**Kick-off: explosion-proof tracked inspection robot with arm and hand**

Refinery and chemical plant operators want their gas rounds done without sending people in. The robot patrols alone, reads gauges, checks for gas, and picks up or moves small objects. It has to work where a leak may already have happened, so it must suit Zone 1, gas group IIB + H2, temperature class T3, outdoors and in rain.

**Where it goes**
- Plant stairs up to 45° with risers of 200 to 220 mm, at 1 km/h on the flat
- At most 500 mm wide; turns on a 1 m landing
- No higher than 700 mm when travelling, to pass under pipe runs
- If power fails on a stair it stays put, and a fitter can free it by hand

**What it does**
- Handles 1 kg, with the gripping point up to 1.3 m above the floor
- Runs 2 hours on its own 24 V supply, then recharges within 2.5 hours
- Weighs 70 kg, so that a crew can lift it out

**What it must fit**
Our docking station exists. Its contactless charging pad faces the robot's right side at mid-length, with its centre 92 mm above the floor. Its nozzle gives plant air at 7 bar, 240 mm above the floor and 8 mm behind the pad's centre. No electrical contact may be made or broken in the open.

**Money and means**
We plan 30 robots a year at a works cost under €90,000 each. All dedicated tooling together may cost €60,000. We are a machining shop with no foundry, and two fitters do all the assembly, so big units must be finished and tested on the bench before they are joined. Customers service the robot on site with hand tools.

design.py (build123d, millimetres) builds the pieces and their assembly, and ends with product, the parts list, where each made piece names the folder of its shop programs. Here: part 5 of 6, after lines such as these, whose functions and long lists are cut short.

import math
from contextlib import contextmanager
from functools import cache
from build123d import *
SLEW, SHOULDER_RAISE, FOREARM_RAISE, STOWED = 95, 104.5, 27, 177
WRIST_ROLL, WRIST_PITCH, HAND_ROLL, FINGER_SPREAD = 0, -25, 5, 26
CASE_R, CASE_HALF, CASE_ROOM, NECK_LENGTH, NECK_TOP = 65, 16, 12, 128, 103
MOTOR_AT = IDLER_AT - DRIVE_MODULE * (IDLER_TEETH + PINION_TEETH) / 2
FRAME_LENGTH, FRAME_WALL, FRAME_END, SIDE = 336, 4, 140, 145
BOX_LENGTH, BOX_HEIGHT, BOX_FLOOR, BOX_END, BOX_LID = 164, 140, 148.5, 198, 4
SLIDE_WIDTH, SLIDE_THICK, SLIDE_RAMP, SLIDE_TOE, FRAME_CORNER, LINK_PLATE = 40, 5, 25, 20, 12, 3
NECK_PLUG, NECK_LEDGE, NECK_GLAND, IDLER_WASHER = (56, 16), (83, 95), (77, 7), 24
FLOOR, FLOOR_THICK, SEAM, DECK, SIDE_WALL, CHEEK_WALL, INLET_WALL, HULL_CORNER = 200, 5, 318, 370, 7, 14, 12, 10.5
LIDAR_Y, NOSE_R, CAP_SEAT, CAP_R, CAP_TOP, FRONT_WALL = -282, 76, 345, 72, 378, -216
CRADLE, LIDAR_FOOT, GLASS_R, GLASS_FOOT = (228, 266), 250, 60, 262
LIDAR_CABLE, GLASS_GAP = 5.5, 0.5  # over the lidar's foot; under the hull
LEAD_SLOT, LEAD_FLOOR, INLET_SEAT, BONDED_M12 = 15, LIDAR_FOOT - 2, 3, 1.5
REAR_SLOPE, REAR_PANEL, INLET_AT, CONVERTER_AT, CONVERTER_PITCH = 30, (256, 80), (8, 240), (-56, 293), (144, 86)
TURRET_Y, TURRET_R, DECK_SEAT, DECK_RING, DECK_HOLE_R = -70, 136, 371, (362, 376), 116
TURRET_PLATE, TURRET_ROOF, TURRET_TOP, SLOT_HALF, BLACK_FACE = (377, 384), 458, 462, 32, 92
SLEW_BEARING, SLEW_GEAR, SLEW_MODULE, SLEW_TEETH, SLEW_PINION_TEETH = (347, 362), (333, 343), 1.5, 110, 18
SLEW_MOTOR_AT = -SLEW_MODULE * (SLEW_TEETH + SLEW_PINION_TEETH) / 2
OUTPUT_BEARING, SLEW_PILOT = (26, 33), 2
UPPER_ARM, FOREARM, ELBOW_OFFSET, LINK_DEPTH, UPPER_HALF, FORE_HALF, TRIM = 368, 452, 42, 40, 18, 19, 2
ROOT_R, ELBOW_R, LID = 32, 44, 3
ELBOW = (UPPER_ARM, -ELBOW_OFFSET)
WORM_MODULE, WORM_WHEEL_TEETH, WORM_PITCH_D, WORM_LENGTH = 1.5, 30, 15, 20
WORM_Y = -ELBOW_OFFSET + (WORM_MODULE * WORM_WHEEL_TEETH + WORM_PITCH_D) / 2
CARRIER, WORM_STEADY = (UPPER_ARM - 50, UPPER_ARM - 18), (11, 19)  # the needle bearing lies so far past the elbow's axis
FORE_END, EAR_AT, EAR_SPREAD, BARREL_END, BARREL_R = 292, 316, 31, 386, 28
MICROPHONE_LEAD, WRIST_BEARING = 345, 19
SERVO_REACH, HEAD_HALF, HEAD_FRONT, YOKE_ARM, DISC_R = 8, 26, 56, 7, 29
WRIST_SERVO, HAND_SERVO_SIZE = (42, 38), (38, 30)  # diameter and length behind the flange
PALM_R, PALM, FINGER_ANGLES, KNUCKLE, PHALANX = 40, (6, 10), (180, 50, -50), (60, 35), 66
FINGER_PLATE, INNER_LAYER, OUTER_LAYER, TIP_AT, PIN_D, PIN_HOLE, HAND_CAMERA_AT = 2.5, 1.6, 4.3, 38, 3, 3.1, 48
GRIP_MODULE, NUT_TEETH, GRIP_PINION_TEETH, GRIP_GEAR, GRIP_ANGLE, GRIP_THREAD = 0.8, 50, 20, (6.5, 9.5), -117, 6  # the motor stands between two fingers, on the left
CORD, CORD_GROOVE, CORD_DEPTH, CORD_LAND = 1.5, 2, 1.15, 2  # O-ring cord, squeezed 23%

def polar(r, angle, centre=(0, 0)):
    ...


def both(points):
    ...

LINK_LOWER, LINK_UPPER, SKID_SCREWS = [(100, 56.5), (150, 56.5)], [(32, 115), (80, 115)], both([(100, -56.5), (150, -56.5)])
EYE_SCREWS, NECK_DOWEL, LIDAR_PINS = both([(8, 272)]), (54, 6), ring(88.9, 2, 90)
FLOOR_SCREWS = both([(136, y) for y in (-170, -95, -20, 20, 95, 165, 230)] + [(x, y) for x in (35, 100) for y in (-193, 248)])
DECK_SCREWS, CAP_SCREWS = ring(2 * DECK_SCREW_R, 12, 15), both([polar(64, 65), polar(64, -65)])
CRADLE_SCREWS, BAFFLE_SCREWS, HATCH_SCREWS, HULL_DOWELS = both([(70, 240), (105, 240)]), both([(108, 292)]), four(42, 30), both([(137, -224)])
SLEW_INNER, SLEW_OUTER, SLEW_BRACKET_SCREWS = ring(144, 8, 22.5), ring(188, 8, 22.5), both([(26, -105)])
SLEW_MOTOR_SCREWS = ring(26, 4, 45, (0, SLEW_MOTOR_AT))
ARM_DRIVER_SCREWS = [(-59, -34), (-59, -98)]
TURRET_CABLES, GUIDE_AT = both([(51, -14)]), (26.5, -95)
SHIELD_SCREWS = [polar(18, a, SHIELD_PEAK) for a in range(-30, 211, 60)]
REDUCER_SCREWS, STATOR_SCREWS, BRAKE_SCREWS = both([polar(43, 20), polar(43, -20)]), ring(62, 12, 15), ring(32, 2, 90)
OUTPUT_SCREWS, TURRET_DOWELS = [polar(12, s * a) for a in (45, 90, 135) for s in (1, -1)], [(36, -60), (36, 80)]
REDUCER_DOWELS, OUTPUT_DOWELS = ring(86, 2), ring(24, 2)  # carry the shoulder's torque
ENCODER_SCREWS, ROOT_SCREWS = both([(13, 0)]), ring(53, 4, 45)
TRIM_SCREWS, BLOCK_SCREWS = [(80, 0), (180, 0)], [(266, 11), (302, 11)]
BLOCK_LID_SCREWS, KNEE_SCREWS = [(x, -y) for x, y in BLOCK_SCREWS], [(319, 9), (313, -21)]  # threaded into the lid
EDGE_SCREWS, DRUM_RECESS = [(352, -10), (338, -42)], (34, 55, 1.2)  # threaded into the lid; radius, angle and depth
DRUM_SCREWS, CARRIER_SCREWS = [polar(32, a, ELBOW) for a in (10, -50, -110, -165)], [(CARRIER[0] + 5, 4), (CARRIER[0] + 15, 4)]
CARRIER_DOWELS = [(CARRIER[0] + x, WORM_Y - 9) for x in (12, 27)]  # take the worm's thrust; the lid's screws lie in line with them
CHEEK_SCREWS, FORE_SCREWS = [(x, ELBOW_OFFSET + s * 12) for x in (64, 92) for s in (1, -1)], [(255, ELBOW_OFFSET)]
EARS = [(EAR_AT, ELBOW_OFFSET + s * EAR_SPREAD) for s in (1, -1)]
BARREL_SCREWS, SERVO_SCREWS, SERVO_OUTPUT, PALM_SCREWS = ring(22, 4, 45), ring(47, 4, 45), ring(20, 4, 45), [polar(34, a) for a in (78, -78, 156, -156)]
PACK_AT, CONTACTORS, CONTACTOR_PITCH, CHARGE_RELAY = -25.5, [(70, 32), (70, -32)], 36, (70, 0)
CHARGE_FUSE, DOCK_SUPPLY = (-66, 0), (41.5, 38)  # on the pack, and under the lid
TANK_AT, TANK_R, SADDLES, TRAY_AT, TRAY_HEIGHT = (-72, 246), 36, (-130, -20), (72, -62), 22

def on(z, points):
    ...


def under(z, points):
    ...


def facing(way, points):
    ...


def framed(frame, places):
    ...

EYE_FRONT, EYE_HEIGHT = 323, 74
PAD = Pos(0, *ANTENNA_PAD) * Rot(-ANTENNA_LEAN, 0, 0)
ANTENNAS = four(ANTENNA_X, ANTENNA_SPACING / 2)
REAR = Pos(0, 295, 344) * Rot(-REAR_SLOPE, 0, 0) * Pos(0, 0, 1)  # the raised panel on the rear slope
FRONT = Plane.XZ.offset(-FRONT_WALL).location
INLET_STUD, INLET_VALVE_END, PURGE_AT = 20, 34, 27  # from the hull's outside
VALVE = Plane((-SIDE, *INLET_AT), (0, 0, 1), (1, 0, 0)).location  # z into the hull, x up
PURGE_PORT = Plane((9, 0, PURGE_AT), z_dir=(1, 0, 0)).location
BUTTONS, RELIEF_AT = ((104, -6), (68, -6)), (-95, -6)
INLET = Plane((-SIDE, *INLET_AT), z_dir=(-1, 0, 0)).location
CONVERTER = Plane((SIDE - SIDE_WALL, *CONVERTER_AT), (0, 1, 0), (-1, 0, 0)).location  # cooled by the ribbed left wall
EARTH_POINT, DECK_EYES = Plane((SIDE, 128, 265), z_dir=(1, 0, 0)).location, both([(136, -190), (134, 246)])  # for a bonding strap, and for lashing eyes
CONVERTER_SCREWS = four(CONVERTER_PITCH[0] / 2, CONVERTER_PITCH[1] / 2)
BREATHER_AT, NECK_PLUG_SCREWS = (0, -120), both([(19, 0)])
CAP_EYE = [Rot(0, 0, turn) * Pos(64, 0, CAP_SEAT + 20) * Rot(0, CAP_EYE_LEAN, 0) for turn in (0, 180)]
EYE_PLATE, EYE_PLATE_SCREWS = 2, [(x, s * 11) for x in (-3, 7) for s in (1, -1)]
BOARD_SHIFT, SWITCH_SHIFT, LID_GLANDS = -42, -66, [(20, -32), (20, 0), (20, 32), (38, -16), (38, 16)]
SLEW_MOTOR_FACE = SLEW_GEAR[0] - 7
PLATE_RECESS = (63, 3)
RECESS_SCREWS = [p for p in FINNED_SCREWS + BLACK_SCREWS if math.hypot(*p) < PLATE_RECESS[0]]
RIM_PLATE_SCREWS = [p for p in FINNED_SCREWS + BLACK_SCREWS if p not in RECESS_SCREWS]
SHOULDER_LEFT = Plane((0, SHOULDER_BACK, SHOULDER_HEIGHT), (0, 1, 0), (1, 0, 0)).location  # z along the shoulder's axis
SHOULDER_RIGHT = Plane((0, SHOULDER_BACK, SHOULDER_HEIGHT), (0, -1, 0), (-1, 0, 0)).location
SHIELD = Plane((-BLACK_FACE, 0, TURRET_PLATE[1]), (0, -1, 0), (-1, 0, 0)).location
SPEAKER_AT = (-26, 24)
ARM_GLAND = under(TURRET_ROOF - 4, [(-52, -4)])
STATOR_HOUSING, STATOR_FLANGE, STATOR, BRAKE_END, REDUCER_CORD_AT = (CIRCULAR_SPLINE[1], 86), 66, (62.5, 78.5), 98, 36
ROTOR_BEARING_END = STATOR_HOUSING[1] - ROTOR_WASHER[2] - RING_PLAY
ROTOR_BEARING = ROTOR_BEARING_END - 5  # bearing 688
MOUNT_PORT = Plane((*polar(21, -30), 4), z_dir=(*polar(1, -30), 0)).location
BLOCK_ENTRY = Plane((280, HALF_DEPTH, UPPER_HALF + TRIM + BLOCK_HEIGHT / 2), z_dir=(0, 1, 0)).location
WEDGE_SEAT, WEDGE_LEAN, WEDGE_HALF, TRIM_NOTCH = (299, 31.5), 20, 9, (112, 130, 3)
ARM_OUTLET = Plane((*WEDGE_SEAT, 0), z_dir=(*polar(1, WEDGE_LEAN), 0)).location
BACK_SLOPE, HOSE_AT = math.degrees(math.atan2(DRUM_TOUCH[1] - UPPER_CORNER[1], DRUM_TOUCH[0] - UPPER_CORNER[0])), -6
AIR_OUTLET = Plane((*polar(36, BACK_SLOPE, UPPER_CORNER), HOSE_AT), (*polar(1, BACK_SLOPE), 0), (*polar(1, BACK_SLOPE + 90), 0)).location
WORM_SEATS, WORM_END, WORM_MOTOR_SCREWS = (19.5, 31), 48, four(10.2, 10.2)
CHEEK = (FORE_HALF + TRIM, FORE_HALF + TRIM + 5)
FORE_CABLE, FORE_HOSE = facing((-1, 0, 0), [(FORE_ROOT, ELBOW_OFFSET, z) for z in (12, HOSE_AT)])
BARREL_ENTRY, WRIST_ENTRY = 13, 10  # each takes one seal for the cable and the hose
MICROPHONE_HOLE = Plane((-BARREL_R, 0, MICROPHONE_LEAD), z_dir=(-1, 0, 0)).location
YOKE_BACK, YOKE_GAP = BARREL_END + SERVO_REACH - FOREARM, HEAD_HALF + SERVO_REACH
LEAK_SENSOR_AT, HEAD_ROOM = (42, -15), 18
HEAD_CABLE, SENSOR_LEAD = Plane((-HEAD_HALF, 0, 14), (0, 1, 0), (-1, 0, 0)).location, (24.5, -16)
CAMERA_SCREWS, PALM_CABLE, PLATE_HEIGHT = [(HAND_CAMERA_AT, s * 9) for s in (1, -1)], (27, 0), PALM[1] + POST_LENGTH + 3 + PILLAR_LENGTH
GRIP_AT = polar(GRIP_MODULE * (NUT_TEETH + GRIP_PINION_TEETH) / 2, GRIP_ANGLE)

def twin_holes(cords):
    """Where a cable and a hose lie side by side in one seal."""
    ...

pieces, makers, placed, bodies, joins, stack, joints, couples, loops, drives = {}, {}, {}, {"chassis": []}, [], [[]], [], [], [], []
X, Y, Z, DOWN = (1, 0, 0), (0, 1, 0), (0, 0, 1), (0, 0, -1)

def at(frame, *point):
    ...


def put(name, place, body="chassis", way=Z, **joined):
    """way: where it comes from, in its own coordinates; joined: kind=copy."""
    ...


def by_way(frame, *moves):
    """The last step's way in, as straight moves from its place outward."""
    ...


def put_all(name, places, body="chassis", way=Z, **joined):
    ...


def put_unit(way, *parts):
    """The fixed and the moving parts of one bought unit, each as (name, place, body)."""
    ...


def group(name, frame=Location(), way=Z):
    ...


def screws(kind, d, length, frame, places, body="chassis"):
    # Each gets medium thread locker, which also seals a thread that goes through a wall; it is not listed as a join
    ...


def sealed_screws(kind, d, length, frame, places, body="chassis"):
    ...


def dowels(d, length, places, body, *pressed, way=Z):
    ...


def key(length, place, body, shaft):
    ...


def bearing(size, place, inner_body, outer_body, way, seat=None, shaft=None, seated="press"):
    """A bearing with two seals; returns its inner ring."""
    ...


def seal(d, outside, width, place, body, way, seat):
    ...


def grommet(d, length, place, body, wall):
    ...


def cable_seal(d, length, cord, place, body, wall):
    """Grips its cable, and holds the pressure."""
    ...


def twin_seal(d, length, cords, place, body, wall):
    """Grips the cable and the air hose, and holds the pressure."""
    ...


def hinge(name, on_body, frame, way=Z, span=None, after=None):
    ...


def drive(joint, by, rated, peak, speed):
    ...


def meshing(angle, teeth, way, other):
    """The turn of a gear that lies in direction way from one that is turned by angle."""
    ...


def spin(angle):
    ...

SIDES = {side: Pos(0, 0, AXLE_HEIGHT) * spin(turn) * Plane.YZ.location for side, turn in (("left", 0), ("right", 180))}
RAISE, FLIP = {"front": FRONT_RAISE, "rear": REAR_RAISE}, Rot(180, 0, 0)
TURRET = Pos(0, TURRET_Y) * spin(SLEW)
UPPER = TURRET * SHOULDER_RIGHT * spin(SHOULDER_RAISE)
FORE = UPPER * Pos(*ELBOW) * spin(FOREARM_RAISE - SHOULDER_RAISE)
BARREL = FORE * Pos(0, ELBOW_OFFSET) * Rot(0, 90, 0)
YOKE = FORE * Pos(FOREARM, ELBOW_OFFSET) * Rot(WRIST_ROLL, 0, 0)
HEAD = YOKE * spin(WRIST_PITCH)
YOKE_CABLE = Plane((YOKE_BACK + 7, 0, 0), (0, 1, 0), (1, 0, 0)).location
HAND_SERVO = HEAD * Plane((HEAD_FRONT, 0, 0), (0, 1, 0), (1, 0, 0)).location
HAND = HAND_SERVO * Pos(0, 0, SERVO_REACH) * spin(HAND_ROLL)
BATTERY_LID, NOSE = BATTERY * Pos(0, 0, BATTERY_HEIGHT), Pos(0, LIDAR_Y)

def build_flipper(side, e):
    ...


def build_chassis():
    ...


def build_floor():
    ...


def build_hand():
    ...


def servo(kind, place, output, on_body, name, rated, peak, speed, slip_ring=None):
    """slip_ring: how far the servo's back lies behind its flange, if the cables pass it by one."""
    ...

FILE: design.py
def build_forearm():
    link = put("Forearm", FORE, "forearm")
    grommet(9, 4.5, FORE * FORE_CABLE, "forearm", link)
    grommet(6, 4.5, FORE * FORE_HOSE, "forearm", link)
    barrel = put("Barrel", BARREL, "forearm")
    twin_seal(BARREL_ENTRY, 13, (6, 4), BARREL * Pos(0, 0, FORE_END + 4), "forearm", barrel)
    cable_seal(4, 7, 2, BARREL * MICROPHONE_HOLE, "forearm", barrel)
    sealed_screws("Cap", 3, 12, BARREL, on(FORE_END + 4, BARREL_SCREWS), "forearm")
    for z, way in ((FORE_HALF, Z), (-FORE_HALF - TRIM, DOWN)):
        put("Forearm trim", FORE * Pos(0, 0, z), "forearm", way)
    screws("Button", 3, 8, FORE, on(FORE_HALF + TRIM, FORE_SCREWS) + under(-FORE_HALF - TRIM, FORE_SCREWS), "forearm")
    with group("wrist cover", FORE):
        cover = put("Wrist cover", FORE, "forearm")
        put("Microphone", BARREL * Pos(-34, 0, BARREL_END - 10), "forearm", X, glue=cover)
    put_all("Ear washer", framed(FORE, on(FORE_HALF + 5, EARS)), "forearm")
    screws("Button", 4, 14, FORE, on(FORE_HALF + 6.2, EARS), "forearm")
    roll = BARREL * Pos(0, 0, BARREL_END)
    servo("Wrist servo", roll, roll * spin(WRIST_ROLL), "forearm", "wrist roll", 5, 9, 45, WRIST_SERVO[1])
    yoke = put("Yoke", YOKE, "wrist roll", X)
    screws("Cap", 3, 14, YOKE, facing(X, [(YOKE_BACK + 7, y, z) for y, z in SERVO_OUTPUT]), "wrist roll")
    twin_seal(WRIST_ENTRY, 7, (4, 3), YOKE * YOKE_CABLE, "wrist roll", yoke)
    with group("wrist head", YOKE, X):
        head = put("Wrist head", HEAD, "wrist pitch")
        race = bearing("6800", HEAD * Pos(0, 0, WRIST_BEARING), "wrist roll", "wrist pitch", DOWN, head)
        seal(12, 16, 3, HEAD * Pos(0, 0, WRIST_BEARING + 5), "wrist pitch", Z, head)
        twin_seal(WRIST_ENTRY, 5, (4, 3), HEAD * HEAD_CABLE, "wrist pitch", head)
        cable_seal(4, 5, 1.5, HEAD * under(-HEAD_HALF, [SENSOR_LEAD])[0], "wrist pitch", head)
        servo("Wrist servo", HEAD * Pos(0, 0, -HEAD_HALF) * FLIP, YOKE * Pos(0, 0, -HEAD_HALF) * FLIP, "wrist pitch", "wrist roll", 5, 9, 45)
        drives[-1]["joint"] = "wrist pitch"
        servo("Hand servo", HAND_SERVO, HAND_SERVO * spin(HAND_ROLL), "wrist pitch", "hand", 2.4, 4.8, 60, HAND_SERVO_SIZE[1])
    out = YOKE_GAP + YOKE_ARM
    screws("Cap", 3, 10, YOKE, under(3.5 - out, SERVO_OUTPUT), "wrist roll")
    put("Wrist pin", YOKE, "wrist roll", press=[yoke, race])
    for side in (YOKE * Pos(0, 0, out), YOKE * Pos(0, 0, -out) * FLIP):
        put("Wrist disc", side, "wrist roll")
        screws("Sunk", 4, 10, side, on(3, [(0, 0)]), "wrist roll")
    put("Leak sensor", HEAD * under(-HEAD_HALF, [LEAK_SENSOR_AT])[0], "wrist pitch")
    put("Hand flange", HAND, "hand")
    screws("Sunk", 3, 8, HAND, on(2.5, SERVO_OUTPUT), "hand")
    with group("hand", HAND):
        build_hand()
    screws("Cap", 3, 10, HAND, on(PALM[1], PALM_SCREWS), "hand")
    hinge("wrist roll", "forearm", YOKE, X, [-170 - WRIST_ROLL, 170 - WRIST_ROLL])
    hinge("wrist pitch", "wrist roll", YOKE, Z, [-100 - WRIST_PITCH, 100 - WRIST_PITCH])
    hinge("hand", "wrist pitch", HAND, Z, [-170 - HAND_ROLL, 170 - HAND_ROLL])


def build_arm():
    body, bent = "upper arm", FOREARM_RAISE - SHOULDER_RAISE
    elbow, axis = UPPER * Pos(*ELBOW), UPPER * Pos(UPPER_ARM, WORM_Y) * Rot(0, -90, 0)
    turned_axis = axis * spin(270 - WORM_WHEEL_TEETH * (bent - 90))
    link = put("Upper link", UPPER, body)
    put("Gland M12", UPPER * ARM_OUTLET, body)
    put("Air elbow", UPPER * AIR_OUTLET, body)
    seal(20, 28, 4, elbow * Pos(0, 0, -UPPER_HALF), body, DOWN, link)
    races = [bearing("6804", elbow * Pos(0, 0, -14), "forearm", body, Z, link)]
    with group("elbow drive", UPPER):
        with group("worm carrier"):
            carrier = put("Worm carrier", UPPER, body)
            put("Worm bearing", axis, body, DOWN, press=carrier)
            with group("worm", axis):
                worm = put("Worm", turned_axis, "elbow worm")
                bearing("708", axis * Pos(0, 0, WORM_SEATS[0]), "elbow worm", body, Z, carrier, worm)
                put("Worm spacer", axis * Pos(0, 0, WORM_SEATS[0] + 7), "elbow worm")  # the two spacers set the pair's preload, so the nut is drawn tight, with thread locker
                put("Bearing spacer", axis * Pos(0, 0, WORM_SEATS[0] + 7), body)
                bearing("708", axis * Pos(0, 0, WORM_SEATS[1]), "elbow worm", body, Z, carrier, worm)
                put("Worm washer", axis * Pos(0, 0, WORM_SEATS[1] + 7), "elbow worm")
                put("Worm nut", axis * Pos(0, 0, WORM_SEATS[1] + 8.5), "elbow worm")
            put("Clamp sleeve", axis * Pos(0, 0, WORM_SEATS[1] + 7), body)
            face = Pos(0, 0, UPPER_ARM - CARRIER[0])
            unit = put_unit(Z, ("Elbow motor", axis * face, body), ("Elbow motor shaft", turned_axis * face, "elbow worm"))
            joins.append([unit[1], worm, "press"])
            screws("Cap", 2.5, 8, axis * face, on(3, WORM_MOTOR_SCREWS), body)
        with group("worm wheel", UPPER, (0, -1, 0)):
            shaft = put("Elbow shaft", FORE, "forearm")
            for turn in (0, 180):
                key(12, FORE * spin(turn), "forearm", shaft)
            wheel = put("Worm wheel", FORE, "forearm")
    dowels(4, 8, framed(UPPER, under(8 - UPPER_HALF, CARRIER_DOWELS)), body, link)
    screws("Sunk", 3, 8, UPPER, under(-UPPER_HALF, CARRIER_SCREWS), body)
    with group("upper lid", UPPER):
        lid = put("Upper lid", UPPER, body)
        seal(20, 28, 4, elbow * Pos(0, 0, UPPER_HALF) * FLIP, body, DOWN, lid)
        races.append(bearing("6804", elbow * Pos(0, 0, 7), "forearm", body, DOWN, lid))
    joins.extend([race, shaft, "press"] for race in races)
    screws("Sunk", 3, 10, UPPER, on(UPPER_HALF, DRUM_SCREWS), body)
    screws("Sunk", 3, 6, UPPER, on(UPPER_HALF, CARRIER_DOWELS), body)
    put("Right trim", UPPER * Pos(0, 0, UPPER_HALF), body)
    put("Left trim", UPPER * Pos(0, 0, -UPPER_HALF - TRIM), body, DOWN)
    screws("Button", 3, 5, UPPER, on(UPPER_HALF + TRIM, KNEE_SCREWS), body)
    screws("Sunk", 3, 5, UPPER, on(UPPER_HALF + TRIM, EDGE_SCREWS), body)
    screws("Button", 3, 12, UPPER, on(UPPER_HALF + TRIM, TRIM_SCREWS), body)
    screws("Button", 3, 10, UPPER, under(-UPPER_HALF - TRIM, TRIM_SCREWS + BLOCK_SCREWS[1:]), body)
    block = put("Cable block", UPPER, body)
    cable_seal(9, 5.5, 6, UPPER * BLOCK_ENTRY, body, block)
    screws("Cap", 3, 20, UPPER, on(UPPER_HALF + TRIM + 9, BLOCK_SCREWS), body)
    screws("Cap", 3, 14, UPPER, on(UPPER_HALF + TRIM + 9, BLOCK_LID_SCREWS), body)
    put("Right cheek", FORE, "forearm")
    with group("forearm", FORE, DOWN):
        build_forearm()
    put("Left cheek", FORE, "forearm", DOWN)
    screws("Button", 4, 16, FORE, on(CHEEK[1], CHEEK_SCREWS) + under(-CHEEK[1], CHEEK_SCREWS), "forearm")
    hinge("forearm", body, FORE, Z, [-STOWED - bent, -bent], {"turret": -SLEW, "upper arm": STOWED - SHOULDER_RAISE, "wrist pitch": -WRIST_PITCH})  # folds until it lies level over the stowed upper arm
    hinge("elbow worm", body, axis)
    couples.append({"follows": "elbow worm", "drive": "forearm", "ratio": -WORM_WHEEL_TEETH, "between": [worm, wheel]})
    drive("forearm", unit, 22, 32, 16.5)
    return link


def encoder(place, body):
    put("Encoder board", place * FLIP, body, DOWN)
    screws("Cap", 2.5, 6, place, on(0, ENCODER_SCREWS), body)


def build_turret():
    body, left, right = "turret", TURRET * SHOULDER_LEFT, TURRET * SHOULDER_RIGHT
    finned = put("Finned housing", TURRET, body)
    dowels(4, 12, framed(left, under(SLOT_HALF + 7, REDUCER_DOWELS)), body, finned)
    dowels(4, 10, framed(TURRET, on(TURRET_PLATE[1] - 4, TURRET_DOWELS)), body, finned, way=DOWN)
    with group("shoulder drive", left, DOWN):
        cartridge = put("Reducer housing", left, body)
        put("Reducer seal", left * Pos(0, 0, REDUCER_CORD_AT + CORD_DEPTH - CORD / 2), body)
        race = bearing("6807", left * Pos(0, 0, OUTPUT_BEARING[0]), "upper arm", body, DOWN, cartridge)
        seal(38, 48, 4, left * Pos(0, 0, OUTPUT_BEARING[0] - 4.5), body, DOWN, cartridge)
        put("Shoulder hub", UPPER * FLIP, "upper arm", DOWN, press=race)
        reducer = put_unit(Z, ("Circular spline", left, body), ("Flexspline", UPPER * FLIP, "upper arm"), ("Wave generator", left, "shoulder rotor"))
        with group("shoulder motor", left):
            housing = put("Stator housing", left, body)
            race = bearing("688", left * Pos(0, 0, ROTOR_BEARING), "shoulder rotor", body, Z, housing)
            stator = put("Shoulder stator", left, body, DOWN, glue=housing)
            with group("rotor", left, DOWN):
                shaft = put("Rotor shaft", left, "shoulder rotor")
                rotor = put("Shoulder rotor", left, "shoulder rotor", glue=shaft)
        joins.extend([label, shaft, "press"] for label in (race, reducer[2]))
        screws("Cap", 3, 20, left, on(STATOR_FLANGE, STATOR_SCREWS), body)
        put("Rotor washer", left * Pos(0, 0, ROTOR_BEARING_END), body)
        put("Rotor spacer", left * Pos(0, 0, ROTOR_BEARING_END), "shoulder rotor")
        joins.append([put_unit(Z, ("Shoulder brake", left, body), ("Brake disc", left, "shoulder rotor"))[1], shaft, "glue"])
        screws("Cap", 2.5, 6, left, on(STATOR_HOUSING[1] + 2, BRAKE_SCREWS), body)
        put("Encoder magnet", left * Pos(0, 0, BRAKE_END), "shoulder rotor", glue=shaft)
        encoder(left * Pos(0, 0, BRAKE_END + 6.6), body)
    screws("Cap", 5, 14, left, under(OUTPUT_BEARING[0], REDUCER_SCREWS), body)
    with group("arm", UPPER):
        link = build_arm()
    dowels(5, 24, framed(UPPER, on(LID - UPPER_HALF - 24, [(x, -y) for x, y in OUTPUT_DOWELS])), "upper arm", link)
    screws("Cap", 4, 25, UPPER, on(LID - UPPER_HALF, OUTPUT_SCREWS), "upper arm")
    cheek = put("Shoulder cheek", UPPER, "upper arm")
    screws("Sunk", 3, 14, UPPER, on(UPPER_HALF + 4, ROOT_SCREWS), "upper arm")
    put("Encoder magnet", UPPER * Pos(0, 0, SLOT_HALF + 11), "upper arm", glue=cheek)
    with group("black housing", right):
        black = put("Black housing", TURRET, body)
        bearing("6802", right * Pos(0, 0, SLOT_HALF), "upper arm", body, DOWN, black, cheek)
        seal(15, 21, 3, right * Pos(0, 0, SLOT_HALF + 8) * FLIP, body, DOWN, black)
        by_way(TURRET, (-10, 0, 0), (0, 0, -100))
        dowels(4, 10, framed(TURRET, on(TURRET_PLATE[1] - 4, [(-x, y) for x, y in TURRET_DOWELS])), body, black, way=DOWN)
        with group("shoulder encoder", TURRET, DOWN):
            put("Encoder mount", right * Pos(0, 0, SLOT_HALF + 8), body)
            encoder(right * Pos(0, 0, SLOT_HALF + 17.6), body)
        sealed_screws("Cap", 3, 16, right, under(SLOT_HALF, [(0, 17), (0, -17)]), body)
        put("Loudspeaker", TURRET * SHIELD * Pos(*SPEAKER_AT, -5) * FLIP, body, (0, 1, 0), glue=black)
        put("Shield", TURRET * SHIELD, body)
        screws("Button", 3, 8, TURRET * SHIELD, on(4, SHIELD_SCREWS), body)
        put("Gland M12", TURRET * ARM_GLAND[0], body)
    with group("turret plate", TURRET, DOWN):
        plate = put("Turret plate", TURRET, body)
        for place in framed(TURRET, on(TURRET_PLATE[1], TURRET_CABLES)):
            grommet(18, 5, place, body, plate)
        (x, a), (_, b) = ARM_DRIVER_SCREWS
        put("Arm driver", TURRET * Pos(x, (a + b) / 2, TURRET_PLATE[1]) * spin(90), body)
        screws("Cap", 3, 8, TURRET, on(TURRET_PLATE[1] + 2, ARM_DRIVER_SCREWS), body)
        put("Arm guide", TURRET * Pos(*GUIDE_AT, TURRET_PLATE[1]), body)
    screws("Sunk", 4, 16, TURRET, under(TURRET_PLATE[0], RIM_PLATE_SCREWS), body)
    screws("Sunk", 4, 12, TURRET, under(TURRET_PLATE[0] + PLATE_RECESS[1], RECESS_SCREWS), body)
    hinge("upper arm", body, UPPER, Z, [STOWED - 180 - SHOULDER_RAISE, STOWED - SHOULDER_RAISE], {"turret": -SLEW, "forearm": SHOULDER_RAISE - FOREARM_RAISE})  # the controller keeps it off the lidar cap and the flippers
    hinge("shoulder rotor", body, right)
    couples.append({"follows": "shoulder rotor", "drive": "upper arm", "ratio": -160, "between": [reducer[2], reducer[1]], "unit": True})
    drive("upper arm", [stator, rotor], 40, 92, 14)


def build_hull():
    deck, here = Pos(0, TURRET_Y), Location()
    with group("shells"):
        lower = put("Lower hull", here)
        dowels(5, 12, on(SEAM - 7.4, HULL_DOWELS), "chassis", lower)
        upper = put("Upper hull", here, weld=lower)
    put("Lidar baffle", FRONT)
    screws("Button", 3, 8, FRONT, on(2, BAFFLE_SCREWS))
    put("Glass seal", NOSE * Pos(0, 0, SEAM) * FLIP, glue=upper)
    with group("cradle", here, DOWN):
        cradle = put("Cradle", NOSE)
        dowels(4, 10, framed(NOSE, on(LIDAR_FOOT - 6, LIDAR_PINS)), "chassis", cradle)
        put("Lidar", NOSE * Pos(0, 0, LIDAR_FOOT))
        put("Bonded seal 1/4", NOSE * Pos(0, 0, LIDAR_FOOT - 6) * FLIP)
        put("Tripod screw", NOSE * Pos(0, 0, LIDAR_FOOT - 7) * FLIP)
        block = put("Lead block", NOSE, glue=cradle)
        put("Lidar glass", NOSE, glue=[cradle, block])
    sealed_screws("Cap", 5, 16, here, facing(Y, [(x, FRONT_WALL + 6, z) for x, z in CRADLE_SCREWS]))
    grommet(10, 18, facing(Y, [(0, FRONT_WALL + 6, LIDAR_FOOT + LIDAR_CABLE)])[0], "chassis", [lower, block])
    with group("lidar cap"):
        cap = put("Lidar cap", NOSE)
        put("Cap seal", NOSE * Pos(0, 0, CAP_SEAT) * FLIP)
        put("Dome camera", NOSE * Pos(0, 0, CAP_TOP - 2), glue=cap)
        put("Dome", NOSE * Pos(0, 0, CAP_TOP - 2), glue=cap)
        put_all("Cable sleeve", [NOSE * eye * Pos(0, 0, -10) for eye in CAP_EYE], press=cap)
        put_all("Side camera", framed(NOSE, CAP_EYE), glue=cap)
        for eye in framed(NOSE, CAP_EYE):
            put("Eye plate", eye)
            screws("Sunk", 3, 6, eye, on(EYE_PLATE, EYE_PLATE_SCREWS))
    screws("Cap", 3, 10, NOSE, on(CAP_SEAT + 4, CAP_SCREWS))
    put_all("Bonded seal M12", framed(PAD, on(0, ANTENNAS)) + [REAR * Pos(*RELIEF_AT), INLET * Pos(0, 0, -INLET_SEAT)])
    put_all("Antenna", framed(PAD, on(BONDED_M12, ANTENNAS)))
    for kind, point in zip(("Stop", "Start"), BUTTONS):
        put_unit(Z, *((f"{kind} {part}", REAR * Pos(*point), "chassis") for part in ("switch", "button")))
    put("Relief valve", REAR * Pos(*RELIEF_AT, BONDED_M12))
    with group("hatch", REAR):
        put("Hatch", REAR)
        put("Hatch seal", REAR * FLIP)
    screws("Button", 3, 8, REAR, on(3, HATCH_SCREWS))
    put("Air inlet", INLET)
    put("Check valve", VALVE)
    put("Purge manifold", VALVE * PURGE_PORT)
    by_way(here, (0, 0, 10), (80, 0, 0), (0, 0, -200))
    put("Power converter", CONVERTER)
    by_way(here, (-80, 0, 0), (0, 0, -200))
    sealed_screws("Button", 4, 14, CONVERTER, under(-SIDE_WALL, CONVERTER_SCREWS))
    sealed_screws("Button", 4, 8, EARTH_POINT, [here])
    with group("deck ring"):
        deck_ring = put("Deck ring", deck)
        put("Deck seal", deck * Pos(0, 0, DECK_SEAT) * FLIP)
        seal(160, 174, 6, deck * Pos(0, 0, DECK_RING[1] - 6), "chassis", Z, deck_ring)
        put_unit(DOWN, ("Slew outer ring", deck, "chassis"), ("Slew inner ring", TURRET, "turret"))
        screws("Cap", 4, 22, deck, under(SLEW_BEARING[0], SLEW_OUTER))
    screws("Sunk", 4, 12, deck, on(DECK_RING[1], DECK_SCREWS))
    put("Slew hub", TURRET, "turret")
    with group("turret"):
        build_turret()
    gear = put("Slew gear", TURRET, "turret", DOWN)
    screws("Cap", 5, 50, TURRET, under(SLEW_GEAR[0], SLEW_INNER), "turret")
    motor, turn = deck * Pos(0, SLEW_MOTOR_AT), spin(meshing(SLEW, SLEW_TEETH, -90, SLEW_PINION_TEETH))
    with group("slew drive", here, DOWN):
        put("Slew bracket", deck)
        face = Pos(0, 0, SLEW_MOTOR_FACE) * FLIP
        unit = put_unit(Z, ("Slew motor", motor * face, "chassis"), ("Slew motor shaft", motor * turn * face, "slew pinion"))
        screws("Sunk", 3, 10, deck, on(SLEW_MOTOR_FACE + 5, SLEW_MOTOR_SCREWS))
        pinion = put("Slew pinion", motor * turn, "slew pinion", glue=unit[1])
    screws("Cap", 4, 30, deck, under(SLEW_MOTOR_FACE + 13, SLEW_BRACKET_SCREWS))
    with group("floor", here, DOWN):
        build_floor()
    screws("Sunk", 5, 12, here, under(FLOOR - FLOOR_THICK, FLOOR_SCREWS))
    hinge("turret", "chassis", deck, Z, [-170 - SLEW, 170 - SLEW])
    hinge("slew pinion", "chassis", motor)
    couples.append({"follows": "slew pinion", "drive": "turret", "ratio": -SLEW_TEETH / SLEW_PINION_TEETH, "between": [pinion, gear]})
    drive("turret", unit, 24, 36, 16.5)


def build_robot():
    build_chassis()
    for side, frame in SIDES.items():
        for s, place in ((1, frame * Pos(0, 0, SIDE)), (-1, frame * Pos(0, 0, SIDE + LINK_PLATE) * Rot(0, 180, 0))):
            put("Link plate", place)
            by_way(frame, (0, 0, 10), (15 * s, 0, 0), (0, 0, 200))
        screws("Button", 4, 16, frame, on(SIDE + LINK_PLATE, both(LINK_LOWER)))
    for side in SIDES:
        for e in (-1, 1):
            build_flipper(side, e)
    with group("hull"):
        build_hull()
    for frame in SIDES.values():  # clear of the raised flippers
        screws("Button", 4, 12, frame, on(SIDE + LINK_PLATE, both(LINK_UPPER)))

# Supply rails
#   24 V power, 40 A fused (60 A peak): battery pack, a contactor in each pole, and one 6 mm2 core for each pole to the fuse block. From there 2 x 2.5 mm2 through
#     the neck's plug to each axle driver (20 A), 2 x 1.5 mm2 to the arm driver (10 A), 2 x 0.75 mm2 on to the arm (6 A) and to the power converter (5 A).
#   Charging, 29.4 V 8 A: from the charge controller through the neck's plug, both poles of the charge relay and a 10 A fuse to the pack's own side of the contactors.
#     Nothing else joins the two sides. The controller's auxiliary output feeds the isolated dock supply, which can run the interlock board when the pack is flat,
#     and which alone feeds the charge relay's coil: the relay is shut only in the station. The station sends power only after it has purged the robot.
#   24 V interlock, 1 A: pack, board, dock supply, contactors and charge relay all lie in the flameproof case. All that leaves it before the purge is over are six 5 V 1 mA
#     loops behind zener barriers, to the terminal strip: the first pressure switch; the second with the arm's leak sensor; each of the two stop contacts; the flow switches
#     of relief valve and arm vent in series; the start button. The board counts six minutes of unbroken flow at both, then lets in the air valve and the charge relay,
#     and only then can the start button latch the two contactors. A loss of pressure for over 0.2 s drops all of them, and the purge must be run again.
#     Stop drops only the contactors: the pressure is kept, and Start brings the drives back. Without power, the brakes of tracks and flippers are released by the
#     screws under the motor caps, and the grip is wound back through the top of its can.
#   12 V, 5 A: from the power converter to computer, radio and lidar.
#   5 V, 3 A: from the power converter by way of the computer to the cameras in the lidar's cap, and through the barrier to all that lies outside the pressure: both track
#     cameras and the gas detector, by the neck's plug, and hand camera and microphone. The arm driver feeds both encoder boards.
# Drives: CAN runs from the computer through the neck's plug to both axle drivers, and in the data cable through the slewing ring to the arm driver. Each axle driver runs
#   its side's track motor and swing motor, each by one cable with phases, brake and encoder. The arm driver runs the slew and shoulder motors, their brakes and the
#   loudspeaker. Elbow motor, wrist servos and grip motor have their own drivers on the arm's cable, which holds supply, CAN and the safe pairs (0.05 mm2).
#   The hand camera's supply pair is 0.25 mm2 from the barrier to the last slip ring, and 0.14 mm2 in the hand.
#   From the barrel on its supply is 2 x 0.25 mm2 (3 A), and it passes each roll joint by a slip ring.
# Air: in the station, plant air at 7 bar comes through the inlet and the twin check valve. One branch fills the tank. The other feeds the purge manifold, whose hoses end in
#   the far corners: both ends of each chassis frame, the charger's box, the lidar's foot and both turret housings. That air comes back through the hull to the relief
#   valve; five changes of 45 l take 6 min at 38 l/min. The arm is swept from end to end by one stream: encoder mount, hollow shoulder pin, upper link, a hose 4 x 2.5
#   over the elbow, barrel, roll servo, a hose 3 x 2 over the wrist, wrist head, hand servo, grip housing, motor can, arm vent. The vent opens 0.7 kPa under the hull's
#   valve, which drives 1.6 l/min; its flow switch asks for 1 l/min, or eleven changes of the arm's 0.55 l.
#   Under way the regulator holds 1 kPa from the tank, and the same way passes it on to the arm. The regulator and both pressure switches sense the outside air through
#   the breather. The gas detector's box is not pressurized: its pump draws the plant's air through one vent, and the other lets it out.
# Gear cases, slew hub, both turret housings, shoulder hub and cheek, upper lid, right trim, cable block, palm, grip housing and the flanges of the arm's actuators close
#   with liquid gasket, which is not listed as a join
def cable(d, *legs, finish="black rubber", spare=None):
    """Each leg is a body, a frame and points in it. spare: the point that a service loop follows, and the loop's radius, positive to the left."""
    points = [(body, Vector(at(frame, *p))) for body, frame, *run in legs for p in run]
    if spare:
        k, r = spare
        (body, start), run = points[k], points[k + 1][1] - points[k][1]
        ahead, left = run.normalized(), Vector(Z).cross(run).normalized()
        turn = lambda a: ahead * abs(r) * math.sin(a) + left * r * (1 - math.cos(a)) + ahead.cross(left) * d * a / math.tau
        points[k + 1:k + 1] = [(body, start + run / 2 + turn(n * math.tau / 8)) for n in range(9)]
    ways = [(b[1] - a[1]) / (b[1] - a[1]).length ** 2 for a, b in zip(points, points[1:])]
    return {"d": d, "finish": finish, "through": [[body, list(p), list((ways[max(k - 1, 0)] + ways[min(k, len(ways) - 1)]).normalized())] for k, (body, p) in enumerate(points)]}


def bent(r, *corners):
    """The points of a run whose corners are bent to the radius r."""
    run = [Vector(corners[0])]
    for before, p, after in ([Vector(q) for q in corners[k:k + 3]] for k in range(len(corners) - 2)):
        a, b = (before - p).normalized(), (after - p).normalized()
        half = math.radians(a.get_angle(b) / 2)
        bend = [p + a * r / math.tan(half), p + (a + b).normalized() * (r / math.sin(half) - r), p + b * r / math.tan(half)]
        run += bend[(bend[0] - run[-1]).length < 1:]
    run = run[:len(run) - ((run[-1] - Vector(corners[-1])).length < 1)] + [Vector(corners[-1])]
    straight = lambda p, q: [p + (q - p).normalized() * r / 2, q + (p - q).normalized() * r / 2] if (q - p).length > 1.5 * r else []
    return [tuple(point) for p, q in zip(run, run[1:]) for point in (p, *straight(p, q))] + [corners[-1]]


# The loops between yoke and head, 88 and 78 long; the ends of the pitch ask for 84 and 74
WRIST_CABLE = [(-43, -3, 0.5), (-34.5, -7, 3.5), (-30, -12.5, 13), (-38, -10.5, 27), (-44, 4, 27), (-37.5, 12.5, 18)]
WRIST_HOSE = [(-36.5, 0, -13), (-40.5, 12.5, -16), (-46, 15.5, -3.5), (-43, 15.5, 4.5), (-37.5, 15.5, 10), (-29, 15, 13.5)]


def harness():
    hull, turret, upper, fore, yoke, head, hand = (lambda *points, b=body, f=frame: (b, f, *points) for body, frame in (
        ("chassis", Location()), ("turret", TURRET), ("upper arm", UPPER), ("forearm", FORE), ("wrist roll", YOKE), ("wrist pitch", HEAD), ("hand", HAND)))
    lid = lambda *points: ("chassis", BATTERY_LID, *points)
    fuse = lambda k: [(49 + 14 * k, 77, 234), (49 + 14 * k, 73, 256)]
    computer = lambda k: [(51 + 14 * k, -63, 264), (51 + 14 * k, -63, 284)]
    gland = lambda k: [(*LID_GLANDS[k], z) for z in (-4, 10, 24)]
    terminal, barrier = (lambda k, x=x, z=z: [(x, 14 * k - 21, z), (x, 14 * k - 21, z + 10)] for x, z in ((-26, 26), (68, 30)))
    plug = lambda x, y: [(x, y, FLOOR + 14), (x, y, FLOOR + 34)]
    red, blue = "#b5302a rubber", "#2f6fc0 rubber"

    # In the flameproof case, and out of it. The pack's leads are 190 long or more, so that they are plugged with the lid held above the case.
    runs = [cable(4, lid((-6, -24, -17), (12, -24, -21), (20, -32, -14), *gland(0)), lid((8, -44, 38), (-30, -74, 24)), hull((-52, 77, 290), (-56, 77, 252))),
            cable(5, lid((-6, -9, -17), (10, -5, -19), *gland(1), (10, 2, 40), (-14, 6, 42), *terminal(2)[::-1])),
            cable(3, lid((-6, 10, -17), (24, 10, -22), (48, 4, -20), (57, 2, -18))),
            cable(2, lid(*bent(6, (-6, 25, -17), (-6, 25, -25), (38, 25, -25), (38, -32, -25), (-44, -32, -25), (-44, 20, -25), (-64, 20, -28)))),
            cable(2, lid(*bent(6, (-6, 30, -17), (16, 30, -21), (41.5, 30, -21), (41.5, 30, -11)))), cable(2, lid(*bent(6, (41.5, 34, -11), (41.5, 34, -18), (20, 33, -18), (20, 33, -2)))),
            cable(5, hull(*plug(-4, 2), (-10, 30, 290), (-4, 76, 336)), lid((0, -10, 46), (6, 24, 42), *gland(2)[::-1], (26, 26, -17), (44, 8, -14), (57, 5, -12))),
            cable(3, lid(*bent(9, (70, -6, -32), (70, -6, -50), (48, -6, -50), (48, -14, -25), (-30, -14, -25), (-38, 0, -24), (CHARGE_FUSE[0] + 15, 0, -24))), finish=red),
            cable(3, lid(*bent(9, (CHARGE_FUSE[0] - 15, 0, -24), (-92, 0, -24), (-92, -22, -24), (-70, -22, -27))), finish=red)]
    for s, finish, low in ((-1, red, -97), (1, "black rubber", -94)):
        x, socket = CONTACTORS[0][0] + 9 * s, (CONTACTORS[0][0], s * CONTACTORS[0][1] - 10)
        runs += [cable(5.5, lid(*bent(16.5, (44.5, s * 30, low), (x, s * 30, low), (x, s * -48, low), (x, s * -48, -60.5), (*socket, -60.5), (*socket, -44))), finish=finish),
                 cable(5.5, lid((57, s * 26, -22), (46, s * 21, -18), *gland(3 + (s > 0)), (42 + 4 * s, s * 16 - 14, 39), (50 + 4 * s, -52, 38), (66 + 7 * s, -78, 14)), hull(*fuse(2 + (s > 0))[::-1]), finish=finish),
                 cable(2, lid((56, s * 4, -22), (52, s * 9, -25), (52.5, s * 16, -28), (56, s * 21, -30)))]
        runs.append(cable(3, lid((SWITCH_SHIFT, s * 24 + 8, 32), (SWITCH_SHIFT + 4, s * 24 + 7, 42), (-40, s * 24, 43), *terminal(3 * (s > 0))[::-1])))
    for point, aside, depth, k in zip((*BUTTONS, RELIEF_AT), (-7.5, -6, 0), (34, 26, 8), (3, 2, 1)):
        runs.append(cable(3, ("chassis", REAR * Pos(*point), (aside, 0, -depth), (aside, -2, -max(depth, 20) - 10)), lid((point[0] / 2, 78, 26 + 4 * k), (-20, 46, 36 + 3 * k), *terminal(k)[::-1]), spare=(1, 10)))

    # In the hull. What runs from the floor to the shells has a service loop, so that it is plugged with the floor let down by 110 to 150.
    runs += [cable(4, hull(*fuse(1), (84, 40, 284), (100, 2, 293), (112, -6, 293), (122, -6, 293)), finish=red, spare=(3, -14)),
             cable(4, hull((122, -106, 293), (110, -104, 295), (96, -80, 296), *computer(3)[::-1]), finish=red, spare=(1, 14)),
             cable(3, hull(*computer(2), (70, -30, 282), (48, 14, 272), (44, 18, 252))),
             cable(4, hull(*computer(3), (100, -30, 312), (104, 60, 336)), lid((92, -40, 42), *barrier(0)[::-1]))]
    for k, (x, y) in enumerate(ANTENNAS):
        runs.append(cable(3, ("chassis", PAD, (x, y, -8), (x, y, -26)), hull((1.04 * x, 110, 350 - 3 * k), (0.6 * x + 30, 58, 322), (58 + 14 * k, 22, 282), (58 + 14 * k, 18, 252)), spare=(3, 15) if k == 2 else (1, 10)))
    lidar_cable = LIDAR_FOOT + LIDAR_CABLE
    runs += [cable(5, hull((1.5, LIDAR_Y + 48, lidar_cable), (1.5, FRONT_WALL + 8, lidar_cable), (14, -192, 262), (36, -168, 278), (56, -110, 296), *computer(1)[::-1]), spare=(3, 17)),
             cable(3, hull((0, LIDAR_Y, CAP_TOP - 16), (-2, -276, 344), (-10, -238, 336), (-10, -206, 325.5), (-20, -184, 308), (-26, -150, 284), (0, -118, 280), (34, -84, 290), *computer(0)[::-1]), spare=(3, 10))]
    runs += [cable(2.5, ("chassis", NOSE * eye, (0, 0, -10), (0, 0, -30)), hull((s * 14, LIDAR_Y, 347), (s * 2, -276, 340))) for s, eye in zip((1, -1), CAP_EYE)]
    runs.append(cable(3, hull(*plug(4, 2), (10, 30, 288), (26, 70, 330)), lid((52, -30, 48), *barrier(2)[::-1])))
    runs.append(cable(4, hull(*plug(0, -20), (8, -12, 262), (18, 40, 304), (20, 72, 332)), lid((42, -44, 46), (62, -14, 50), *barrier(1)[::-1])))

    # Through the neck's plug into the chassis
    manifold = (PURGE_AT - SIDE, INLET_AT[0], INLET_AT[1] + 29)
    for s, (side, frame) in zip((1, -1), SIDES.items()):
        inside = lambda *points: ("chassis", frame, *points)
        socket = lambda y: [(s * y, NECK_TOP - 26, 4), (s * y, 54, 4)]
        y, z = NECK_GLAND
        runs += [cable(7, hull(*fuse(0), (34, 54 - 4 * s, 272 - 4 * s), (12 + 4 * s, 30, 260), *plug(4 * s, 20)[::-1]), finish=red), cable(7, inside(*socket(13), (s * 13, 35, 14), (s * 12, 18, 42), (s * 3, 8, 86), (0, 7, 112)), finish=red),
                 cable(3, hull(*computer(0), (30, -40, 282), (10 + 2 * s, 0, 258), *plug(4 * s, 10)[::-1])), cable(3, inside(*socket(7), (s * 7, 34, 14), (s * 14, 22, 70), (s * 14, 7, 98), (s * 14, 7, 112))),
                 cable(3 if s > 0 else 5, inside(*socket(2), (0, 37, 14), (0, 36, 50), (0, 36, 130), (0, 36, 152), (0, 36, 165), (0, 29, 186 if s > 0 else 177), (0, 12, 187 if s > 0 else 175))),
                 cable(3, inside((-297, EYE_HEIGHT, 0), (-250, EYE_HEIGHT, 0), (-150, EYE_HEIGHT, 2), (-90, y, z), *bent(9, (-78, y, z), (-37, y, z), (-37, y - 19, 1.5), (-19, y - 19, 1.5), (-19, y, 4))))]
        for e, gearhead in ((-1, 65), (1, 78)):
            runs += [cable(6, inside((e * 28, 7, 112), (e * 32, 7, 92), (e * 56, 4, 82), (e * 72, 0, gearhead + 26), (e * (MOTOR_AT - 40), 0, gearhead + 28))),
                     cable(4, inside(*socket(-10), (-s * 10 + e * 4, 36, 14), (e * 50, 40, 44), (e * 110, 43, 80), (e * 156, 42, 128)), finish=blue)]
    runs += [cable(3, ("chassis", SIDES["right"], (40, 20, 183), (28, 18, 180), (14, 10, 175)), finish=red),
             cable(4, ("chassis", SIDES["right"], (14, 36, 14), (10, 36, 70), (5, 36, 135), (5, 36, 152), (30, 44, 168), (66, 50, 176)), finish=blue),
             cable(4, ("chassis", SIDES["left"], (BOX_LENGTH / 2 - 8, 30, 178), (62, 27, 178), (53, 12, 176), (42, 2, 174)), finish=blue)]

    # Air in the hull. The tank's hose is 340 long, so that it is pushed in with the floor let down.
    runs += [cable(4, hull(*bent(12, (INLET_VALVE_END - SIDE, *INLET_AT), (-98, *INLET_AT), (-98, 44, INLET_AT[1]), (-98, 44, 318), (-98, -20, 318), (-72, -20, 318), (-72, 46, 318), (-72, 46, TANK_AT[1]), (-72, 26, TANK_AT[1]))), finish=blue),
             cable(4, hull((-66, 22, 250), (-58, 34, 266), (-70, 66, 274), (-84, 77, 266), (-84, 77, 252)), finish=blue),
             cable(3, hull(manifold, (-120, -4, 290), (-108, -90, 296), (-66, -176, 290), (-20, -194, 262), (-2.6, FRONT_WALL + 8, lidar_cable), (-2.6, LIDAR_Y + 54, lidar_cable)), finish=blue)]
    runs += [cable(4, hull(manifold, (-112, 4 + 3 * s, 288), (-76, 3 * s - 2, 296), (-26, 3 * s - 10, 274), *plug(4 * s, -10)[::-1]), finish=blue, spare=(2 if s > 0 else 1, 14 * s)) for s in (1, -1)]
    outside_air = [(*BREATHER_AT, FLOOR + 4), (-4, -116, 224), (-22, -80, 240), (-26, 10, 256)]
    runs.append(cable(3, hull(*outside_air, (-44, 56, 270), (-70, 76, 274), (-70, 77, 252)), finish=blue))
    runs += [cable(3, hull(*[(x + 2 * s + 4, y, z) for x, y, z in outside_air], (-50, 62, 304)), lid((-90, -64 + 6 * s, 28), (-92, s * 24 - 12, 28), (-74, s * 24, 24)), finish=blue) for s in (1, -1)]

    # Through the slewing ring: two turns of each cable about its axis wind and unwind with its 340 degrees
    coil = lambda r, low: [(*polar(r, -60 * k, (0, TURRET_Y)), low + 3 * k) for k in range(13)] + [(*polar(r / 2, -80, (0, TURRET_Y)), low + 42), (0, TURRET_Y, low + 50)]
    eye = lambda side, dx, dy: [(side * (TURRET_CABLES[0][0] + dx), TURRET_CABLES[0][1] + dy, z) for z in (374, 388)]
    port = ("turret", TURRET * SHOULDER_RIGHT * Pos(0, 0, SLOT_HALF + 8) * MOUNT_PORT, (0, 0, 12), (0, 0, 0), (0, 0, -8))
    runs += [cable(6, hull(*fuse(1), (44, 30, 286), (28, -30, 292), *coil(24, 298)), turret((-14, -3, 357), (-40, -7, 361), *eye(-1, 1, 4.8), (-57, -17, 426), (-62, -34, 447), (-64, -52, 436)), finish=red, spare=(2, 20)),
             cable(4, hull((0, TURRET_Y + SLEW_MOTOR_AT + 20, 229), (0, -128, 236), (2, -90, 262), (8, -56, 284), *coil(15, 292)), turret((-14, -11, 351), (-36, -17, 358), *eye(-1, -4.6, -3.4), (-47, -23, 426), (-50, -36, 446), (-56, -54, 449), (-64, -66, 436))),
             cable(5, hull(*computer(1), (54, -44, 298), (40, -52, 300), *coil(33, 300)), turret((-14, 2, 363), (-36, -8, 365), *eye(-1, -4.6, 2.2), (-50, -14, 424), (-56, -30, 444), (-62, -44, 446), (-64, -52, 436)), spare=(3, 21)),
             cable(3, lid(*barrier(3)), lid((50, -20, 50)), hull((50, 60, 336), (54, -20, 308), (48, -46, 300)), spare=(3, 10)), cable(3, lid(*terminal(1), (-20, -40, 44)), hull((0, 60, 334), (44, -10, 312), (48, -46, 300)), spare=(3, 10)),
             cable(4, hull(manifold, (-110, 14, 292), (-60, 6, 306), (10, -14, 302), (38, -48, 300), *coil(41, 302)), turret((-16, -16, 358), (-42, -20, 362), *eye(-1, -0.3, -5.8), (-48, -12, 400)), port, finish=blue),
             cable(4, turret((-51, -19, 392), (-58, -14, 416), (-68, 8, 440), (-66, 50, 446), (-56, 100, 440)), finish=blue),
             cable(4, turret((-8, -12, 355), (30, -20, 360), *eye(1, -0.3, -5.8), (58, -40, 420), (60, -90, 444)), finish=blue),
             cable(4, turret((-64, -80, 436), (-74, -60, 449), (-74, -26, 430), *eye(-1, 4.3, -3.8)[::-1], (-34, -14, 366), (34, -14, 366), *eye(1, 4.3, -3.8), (70, -10, 420), (96, 8, 440), (100, 36, 444), (96, 49, 428), (88, 49, 421), (80, 49, 421))),
             cable(3, turret((-64, -80, 436), (-78, -58, 446), (-78, -22, 424), *eye(-1, 6, 1)[::-1], (-34, -10, 369), (34, -10, 369), *eye(1, 6, 1), (76, -10, 412), (100, 0, 426), (111, 14, 434), (112, 26, 431), (107, 30, 428))),
             cable(2.5, turret((-50, 30, 430), (-62, 22, 436), (-76, -4, 436), (-72, -34, 446), (-64, -52, 436))), cable(2, turret((-79, 26, 408), (-72, 16, 412), (-70, -6, 424), (-70, -30, 442), (-64, -52, 436)))]

    # The arm's cable leaves the turret's roof and loops outside the upper arm. Inside each sealed room it has no jacket, and its cores lie in thin bundles.
    (gx, gy, _), (bx, _, bz) = ARM_GLAND[0].position, BLOCK_ENTRY.position
    runs += [cable(3, turret(*bent(9, (gx - 1, gy, 442), (gx - 1, gy, 430), (-79, -16, 430), (-79, -22, 450), (-64, -66, 450), (-64, -66, 436)))), cable(3, turret(*eye(-1, -4.6, 2.2), (-49, -8, 420), (gx + 1, gy, 442))),
             cable(6, turret((gx, gy, 442), (gx, gy, 462), (-48, 3, 484), (-39, 32, 503), (-31, 87, 511)), upper((138, 78, 29), (182, 89, 29), (218, 82, 28), (253, 62, 27), (274, 42, bz), (bx, 24, bz), (bx, 13, bz)))]
    wedge = lambda s, z=0: (*polar(s, WEDGE_LEAN, WEDGE_SEAT), z)
    runs += [cable(3, upper(*bent(9, (bx + s, 13, bz), (bx + s, 2.5 + s, bz), (bx + s, 2.5 + s, 8), (194, 2.5 + s, 8), (194, 2.5 + s, -10), (212, 2.5 + s, -10), wedge(-70, s), wedge(-60, s)))) for s in (1.5, -1.5)]
    runs.append(cable(2, upper(*bent(6, (bx, 13, bz), (bx, -1.5, bz), (bx, -1.5, 8), (206, -1.5, 8), (206, WORM_Y, 0), (222, WORM_Y, 0)))))
    # Cable and hose go over the elbow's drum; their coils in the forearm pay out the 80 that folding takes
    slack = lambda start: [(112 + 10 * k, *polar(13.5, start - 60 * k, (ELBOW_OFFSET, 1.5))) for k in range(15)]
    (cz, hz), (cy, hy) = twin_holes((6, 4)), twin_holes((4, 3))
    runs += [cable(6, upper(wedge(-60), wedge(-30), wedge(0), wedge(13), (326, 35, 2), (348, 22, 7), *[(*polar(47.2, a, ELBOW), 12) for a in (72, 56, 40)], (*polar(43, 10, ELBOW), 12)),
                   fore((34, 41, 12), (54, 42, 12), (84, 42, 13), *slack(90), (266, 50, -8), (278, 42, 0), (284, 42, -cz), (298, 42, -cz))),
             cable(4, ("upper arm", UPPER * AIR_OUTLET, (4, 0, 6), (12, 0, 6)), upper(*[(*polar(r, a, ELBOW), HOSE_AT) for r, a in ((48, 68), (46.2, 46), (46.2, 24), (46.2, 4))]),
                   fore((36, 39, HOSE_AT), (54, 42, HOSE_AT), (84, 42, -9), *slack(270), (264, 37, 5), (276, 41.5, 0.5 - hz), (283, 42, -hz), (304, 42, -hz)), finish=blue)]
    # Each roll joint is passed by a slip ring; the loops in the yoke are long enough for the wrist's whole pitch
    back, servo_back = BARREL_END - WRIST_SERVO[1], HEAD_FRONT - HAND_SERVO_SIZE[1] - 1.8
    runs += [cable(3, fore((298, 42, -cz), (320, 42, 1), (back - 2.5, 42, 0))), cable(2, fore((298, 43, -cz), (324, 49, 1), (back, 55, 0))),
             cable(2, fore((298, 42, 1 - cz), *bent(6, (324, 42, 7), (MICROPHONE_LEAD, 42, 10), (MICROPHONE_LEAD, 42, 35.3), (376, 42, 34)))),
             cable(4, yoke((back + 28 - FOREARM, -1, 0), (-60, cy, 0), (-54, cy, 0), (-50, cy, 0), *WRIST_CABLE), head((-27, cy, 14), (-23, cy, 14), (-16, cy, 14))),
             cable(3, yoke((-58, hy, 0), (-53, hy, 0), (-50, hy, 0), *WRIST_HOSE), head((-27, hy, 14), (-18, hy, 14)), finish=blue),
             cable(2, head((-16, cy, 14), (-4, 3, 15), (4, 11, 14), (7, 14, 12))), cable(2, head((-16, cy, 14), (4, 4, 15), (18, 8, 14), (servo_back + 1.8, 10, 11))),
             cable(2.5, head(*bent(7.5, (-16, cy, 14), (8, 0, 15.5), (servo_back, 0, 15.5), (servo_back, 0, 7.5)))),
             cable(1.5, head(*bent(4.5, (LEAK_SENSOR_AT[0] - 6, LEAK_SENSOR_AT[1], -33), (*SENSOR_LEAD, -33), (*SENSOR_LEAD, 0), (24, -8, 14), (6, -6, 15), (-16, cy, 14))))]
    # In the hand, to the camera, and up the can to the grip motor and the arm vent's flow switch
    inner, lead = polar(-2, GRIP_ANGLE + 24), polar(11.7, GRIP_ANGLE + 90, GRIP_AT)
    runs += [cable(2, hand(*bent(6, (-2, 1, -10), (-2, 1, 3.6), (PALM_CABLE[0], 0, 3.6), (PALM_CABLE[0], 0, 24.2), (HAND_CAMERA_AT, 0, 24.2), (HAND_CAMERA_AT, 0, 34)))),
             cable(1.3, hand(*bent(4, (*inner, -10), (*inner, 3.3), (*lead, 3.3), (*lead, 58)), (*polar(11.7, GRIP_ANGLE + 70, GRIP_AT), 66), (*polar(11.7, GRIP_ANGLE + 35, GRIP_AT), 68), (*polar(12, GRIP_ANGLE + 5, GRIP_AT), 67)))]
    return runs


@cache
def shape(name):
    return makers[name]()


def copies(name):
    return [place * shape(name) for place in placed[name]]


if __name__ == "__main__":
    build_robot()
    assembly = Compound(children=[
        *copies("Gear case"),  # Gear case
        *copies("Frame seal"),  # Frame seal
        *copies("Chassis frame"),  # Chassis frame
        *copies("Cap screw M4x16"),  # Cap screw M4x16
        *copies("Stub seal"),  # Stub seal
        *copies("Stub axle"),  # Stub axle
        *copies("Sunk screw M4x10"),  # Sunk screw M4x10
        *copies("Track motor"),  # Track motor
        *copies("Track motor shaft"),  # Track motor shaft
        *copies("Sunk screw M5x10"),  # Sunk screw M5x10
        *copies("Bearing 6807 inner ring"),  # Bearing 6807 inner ring
        *copies("Bearing 6807 outer ring"),  # Bearing 6807 outer ring
        *copies("Track gear"),  # Track gear
        *copies("Drive pinion"),  # Drive pinion
        *copies("Swing motor"),  # Swing motor
        *copies("Swing motor shaft"),  # Swing motor shaft
        *copies("Flipper gear"),  # Flipper gear
        *copies("Dowel 12x32"),  # Dowel 12x32
        *copies("Idler washer"),  # Idler washer
        *copies("Idler gear"),  # Idler gear
        *copies("Needle bearing"),  # Needle bearing
        *copies("Thrust washer"),  # Thrust washer
        *copies("Neck socket"),  # Neck socket
        *copies("Cap screw M4x20"),  # Cap screw M4x20
        *copies("Float bush"),  # Float bush
        *copies("Cap screw M3x10"),  # Cap screw M3x10
        *copies("Guide pin"),  # Guide pin
        *copies("Gland M8"),  # Gland M8
        *copies("Drive sleeve"),  # Drive sleeve
        *copies("Swing shaft"),  # Swing shaft
        *copies("Key 22"),  # Key 22
        *copies("Camera housing"),  # Camera housing
        *copies("Cap screw M3x16"),  # Cap screw M3x16
        *copies("Track camera"),  # Track camera
        *copies("Track window"),  # Track window
        *copies("Belt slide"),  # Belt slide
        *copies("Sunk screw M4x12"),  # Sunk screw M4x12
        *copies("Drum"),  # Drum
        *copies("Bearing 6808 inner ring"),  # Bearing 6808 inner ring
        *copies("Bearing 6808 outer ring"),  # Bearing 6808 outer ring
        *copies("Drum flange"),  # Drum flange
        *copies("Drum seal"),  # Drum seal
        *copies("Sunk screw M3x10"),  # Sunk screw M3x10
        *copies("Lip seal 45x55"),  # Lip seal 45x55
        *copies("Lip seal 20x30"),  # Lip seal 20x30
        *copies("Bearing 6804 inner ring"),  # Bearing 6804 inner ring
        *copies("Bearing 6804 outer ring"),  # Bearing 6804 outer ring
        *copies("Tension arm"),  # Tension arm
        *copies("Bearing F688 inner ring"),  # Bearing F688 inner ring
        *copies("Bearing F688 outer ring"),  # Bearing F688 outer ring
        *copies("Roller axle"),  # Roller axle
        *copies("Tension roller"),  # Tension roller
        *copies("Jack nut"),  # Jack nut
        *copies("Jack screw"),  # Jack screw
        *copies("Main cords"),  # Main cords
        *copies("Main belt"),  # Main belt
        *copies("Cap screw M8x30"),  # Cap screw M8x30
        *copies("Guide disc"),  # Guide disc
        *copies("Side plate"),  # Side plate
        *copies("Plate seal"),  # Plate seal
        *copies("Axle driver"),  # Axle driver
        *copies("Cap screw M4x6"),  # Cap screw M4x6
        *copies("Sunk screw M4x14"),  # Sunk screw M4x14
        *copies("Motor cap seal"),  # Motor cap seal
        *copies("Motor cap"),  # Motor cap
        *copies("Button screw M3x6"),  # Button screw M3x6
        *copies("Skid"),  # Skid
        *copies("Button screw M4x16"),  # Button screw M4x16
        *copies("Box foot seal"),  # Box foot seal
        *copies("Side box"),  # Side box
        *copies("Gas vent"),  # Gas vent
        *copies("Cap screw M4x8"),  # Cap screw M4x8
        *copies("Cable seal 20x3"),  # Cable seal 20x3
        *copies("Gas detector"),  # Gas detector
        *copies("Cap screw M4x10"),  # Cap screw M4x10
        *copies("Box lid"),  # Box lid
        *copies("Box seal"),  # Box seal
        *copies("Charger box"),  # Charger box
        *copies("Box grip"),  # Box grip
        *copies("Grommet 20"),  # Grommet 20
        *copies("Charge controller"),  # Charge controller
        *copies("Window frame"),  # Window frame
        *copies("Charging window"),  # Charging window
        *copies("Charging coil"),  # Charging coil
        *copies("Lower hull"),  # Lower hull
        *copies("Dowel 5x12"),  # Dowel 5x12
        *copies("Upper hull"),  # Upper hull
        *copies("Lidar baffle"),  # Lidar baffle
        *copies("Button screw M3x8"),  # Button screw M3x8
        *copies("Glass seal"),  # Glass seal
        *copies("Cradle"),  # Cradle
        *copies("Dowel 4x10"),  # Dowel 4x10
        *copies("Lidar"),  # Lidar
        *copies("Bonded seal 1/4"),  # Bonded seal 1/4
        *copies("Tripod screw"),  # Tripod screw
        *copies("Lead block"),  # Lead block
        *copies("Lidar glass"),  # Lidar glass
        *copies("Bonded seal M5"),  # Bonded seal M5
        *copies("Cap screw M5x16"),  # Cap screw M5x16
        *copies("Grommet 10"),  # Grommet 10
        *copies("Lidar cap"),  # Lidar cap
        *copies("Cap seal"),  # Cap seal
        *copies("Dome camera"),  # Dome camera
        *copies("Dome"),  # Dome
        *copies("Cable sleeve"),  # Cable sleeve
        *copies("Side camera"),  # Side camera
        *copies("Eye plate"),  # Eye plate
        *copies("Sunk screw M3x6"),  # Sunk screw M3x6
        *copies("Bonded seal M12"),  # Bonded seal M12
        *copies("Antenna"),  # Antenna
        *copies("Stop switch"),  # Stop switch
        *copies("Stop button"),  # Stop button
        *copies("Start switch"),  # Start switch
        *copies("Start button"),  # Start button
        *copies("Relief valve"),  # Relief valve
        *copies("Hatch"),  # Hatch
        *copies("Hatch seal"),  # Hatch seal
        *copies("Air inlet"),  # Air inlet
        *copies("Check valve"),  # Check valve
        *copies("Purge manifold"),  # Purge manifold
        *copies("Power converter"),  # Power converter
        *copies("Bonded seal M4"),  # Bonded seal M4
        *copies("Button screw M4x14"),  # Button screw M4x14
        *copies("Button screw M4x8"),  # Button screw M4x8
        *copies("Deck ring"),  # Deck ring
        *copies("Deck seal"),  # Deck seal
        *copies("Lip seal 160x174"),  # Lip seal 160x174
        *copies("Slew outer ring"),  # Slew outer ring
        *copies("Slew inner ring"),  # Slew inner ring
        *copies("Cap screw M4x22"),  # Cap screw M4x22
        *copies("Slew hub"),  # Slew hub
        *copies("Finned housing"),  # Finned housing
        *copies("Dowel 4x12"),  # Dowel 4x12
        *copies("Reducer housing"),  # Reducer housing
        *copies("Reducer seal"),  # Reducer seal
        *copies("Lip seal 38x48"),  # Lip seal 38x48
        *copies("Shoulder hub"),  # Shoulder hub
        *copies("Circular spline"),  # Circular spline
        *copies("Flexspline"),  # Flexspline
        *copies("Wave generator"),  # Wave generator
        *copies("Stator housing"),  # Stator housing
        *copies("Bearing 688 inner ring"),  # Bearing 688 inner ring
        *copies("Bearing 688 outer ring"),  # Bearing 688 outer ring
        *copies("Shoulder stator"),  # Shoulder stator
        *copies("Rotor shaft"),  # Rotor shaft
        *copies("Shoulder rotor"),  # Shoulder rotor
        *copies("Cap screw M3x20"),  # Cap screw M3x20
        *copies("Rotor washer"),  # Rotor washer
        *copies("Rotor spacer"),  # Rotor spacer
        *copies("Shoulder brake"),  # Shoulder brake
        *copies("Brake disc"),  # Brake disc
        *copies("Cap screw M2.5x6"),  # Cap screw M2.5x6
        *copies("Encoder magnet"),  # Encoder magnet
        *copies("Encoder board"),  # Encoder board
        *copies("Cap screw M5x14"),  # Cap screw M5x14
        *copies("Upper link"),  # Upper link
        *copies("Gland M12"),  # Gland M12
        *copies("Air elbow"),  # Air elbow
        *copies("Lip seal 20x28"),  # Lip seal 20x28
        *copies("Worm carrier"),  # Worm carrier
        *copies("Worm bearing"),  # Worm bearing
        *copies("Worm"),  # Worm
        *copies("Bearing 708 inner ring"),  # Bearing 708 inner ring
        *copies("Bearing 708 outer ring"),  # Bearing 708 outer ring
        *copies("Worm spacer"),  # Worm spacer
        *copies("Bearing spacer"),  # Bearing spacer
        *copies("Worm washer"),  # Worm washer
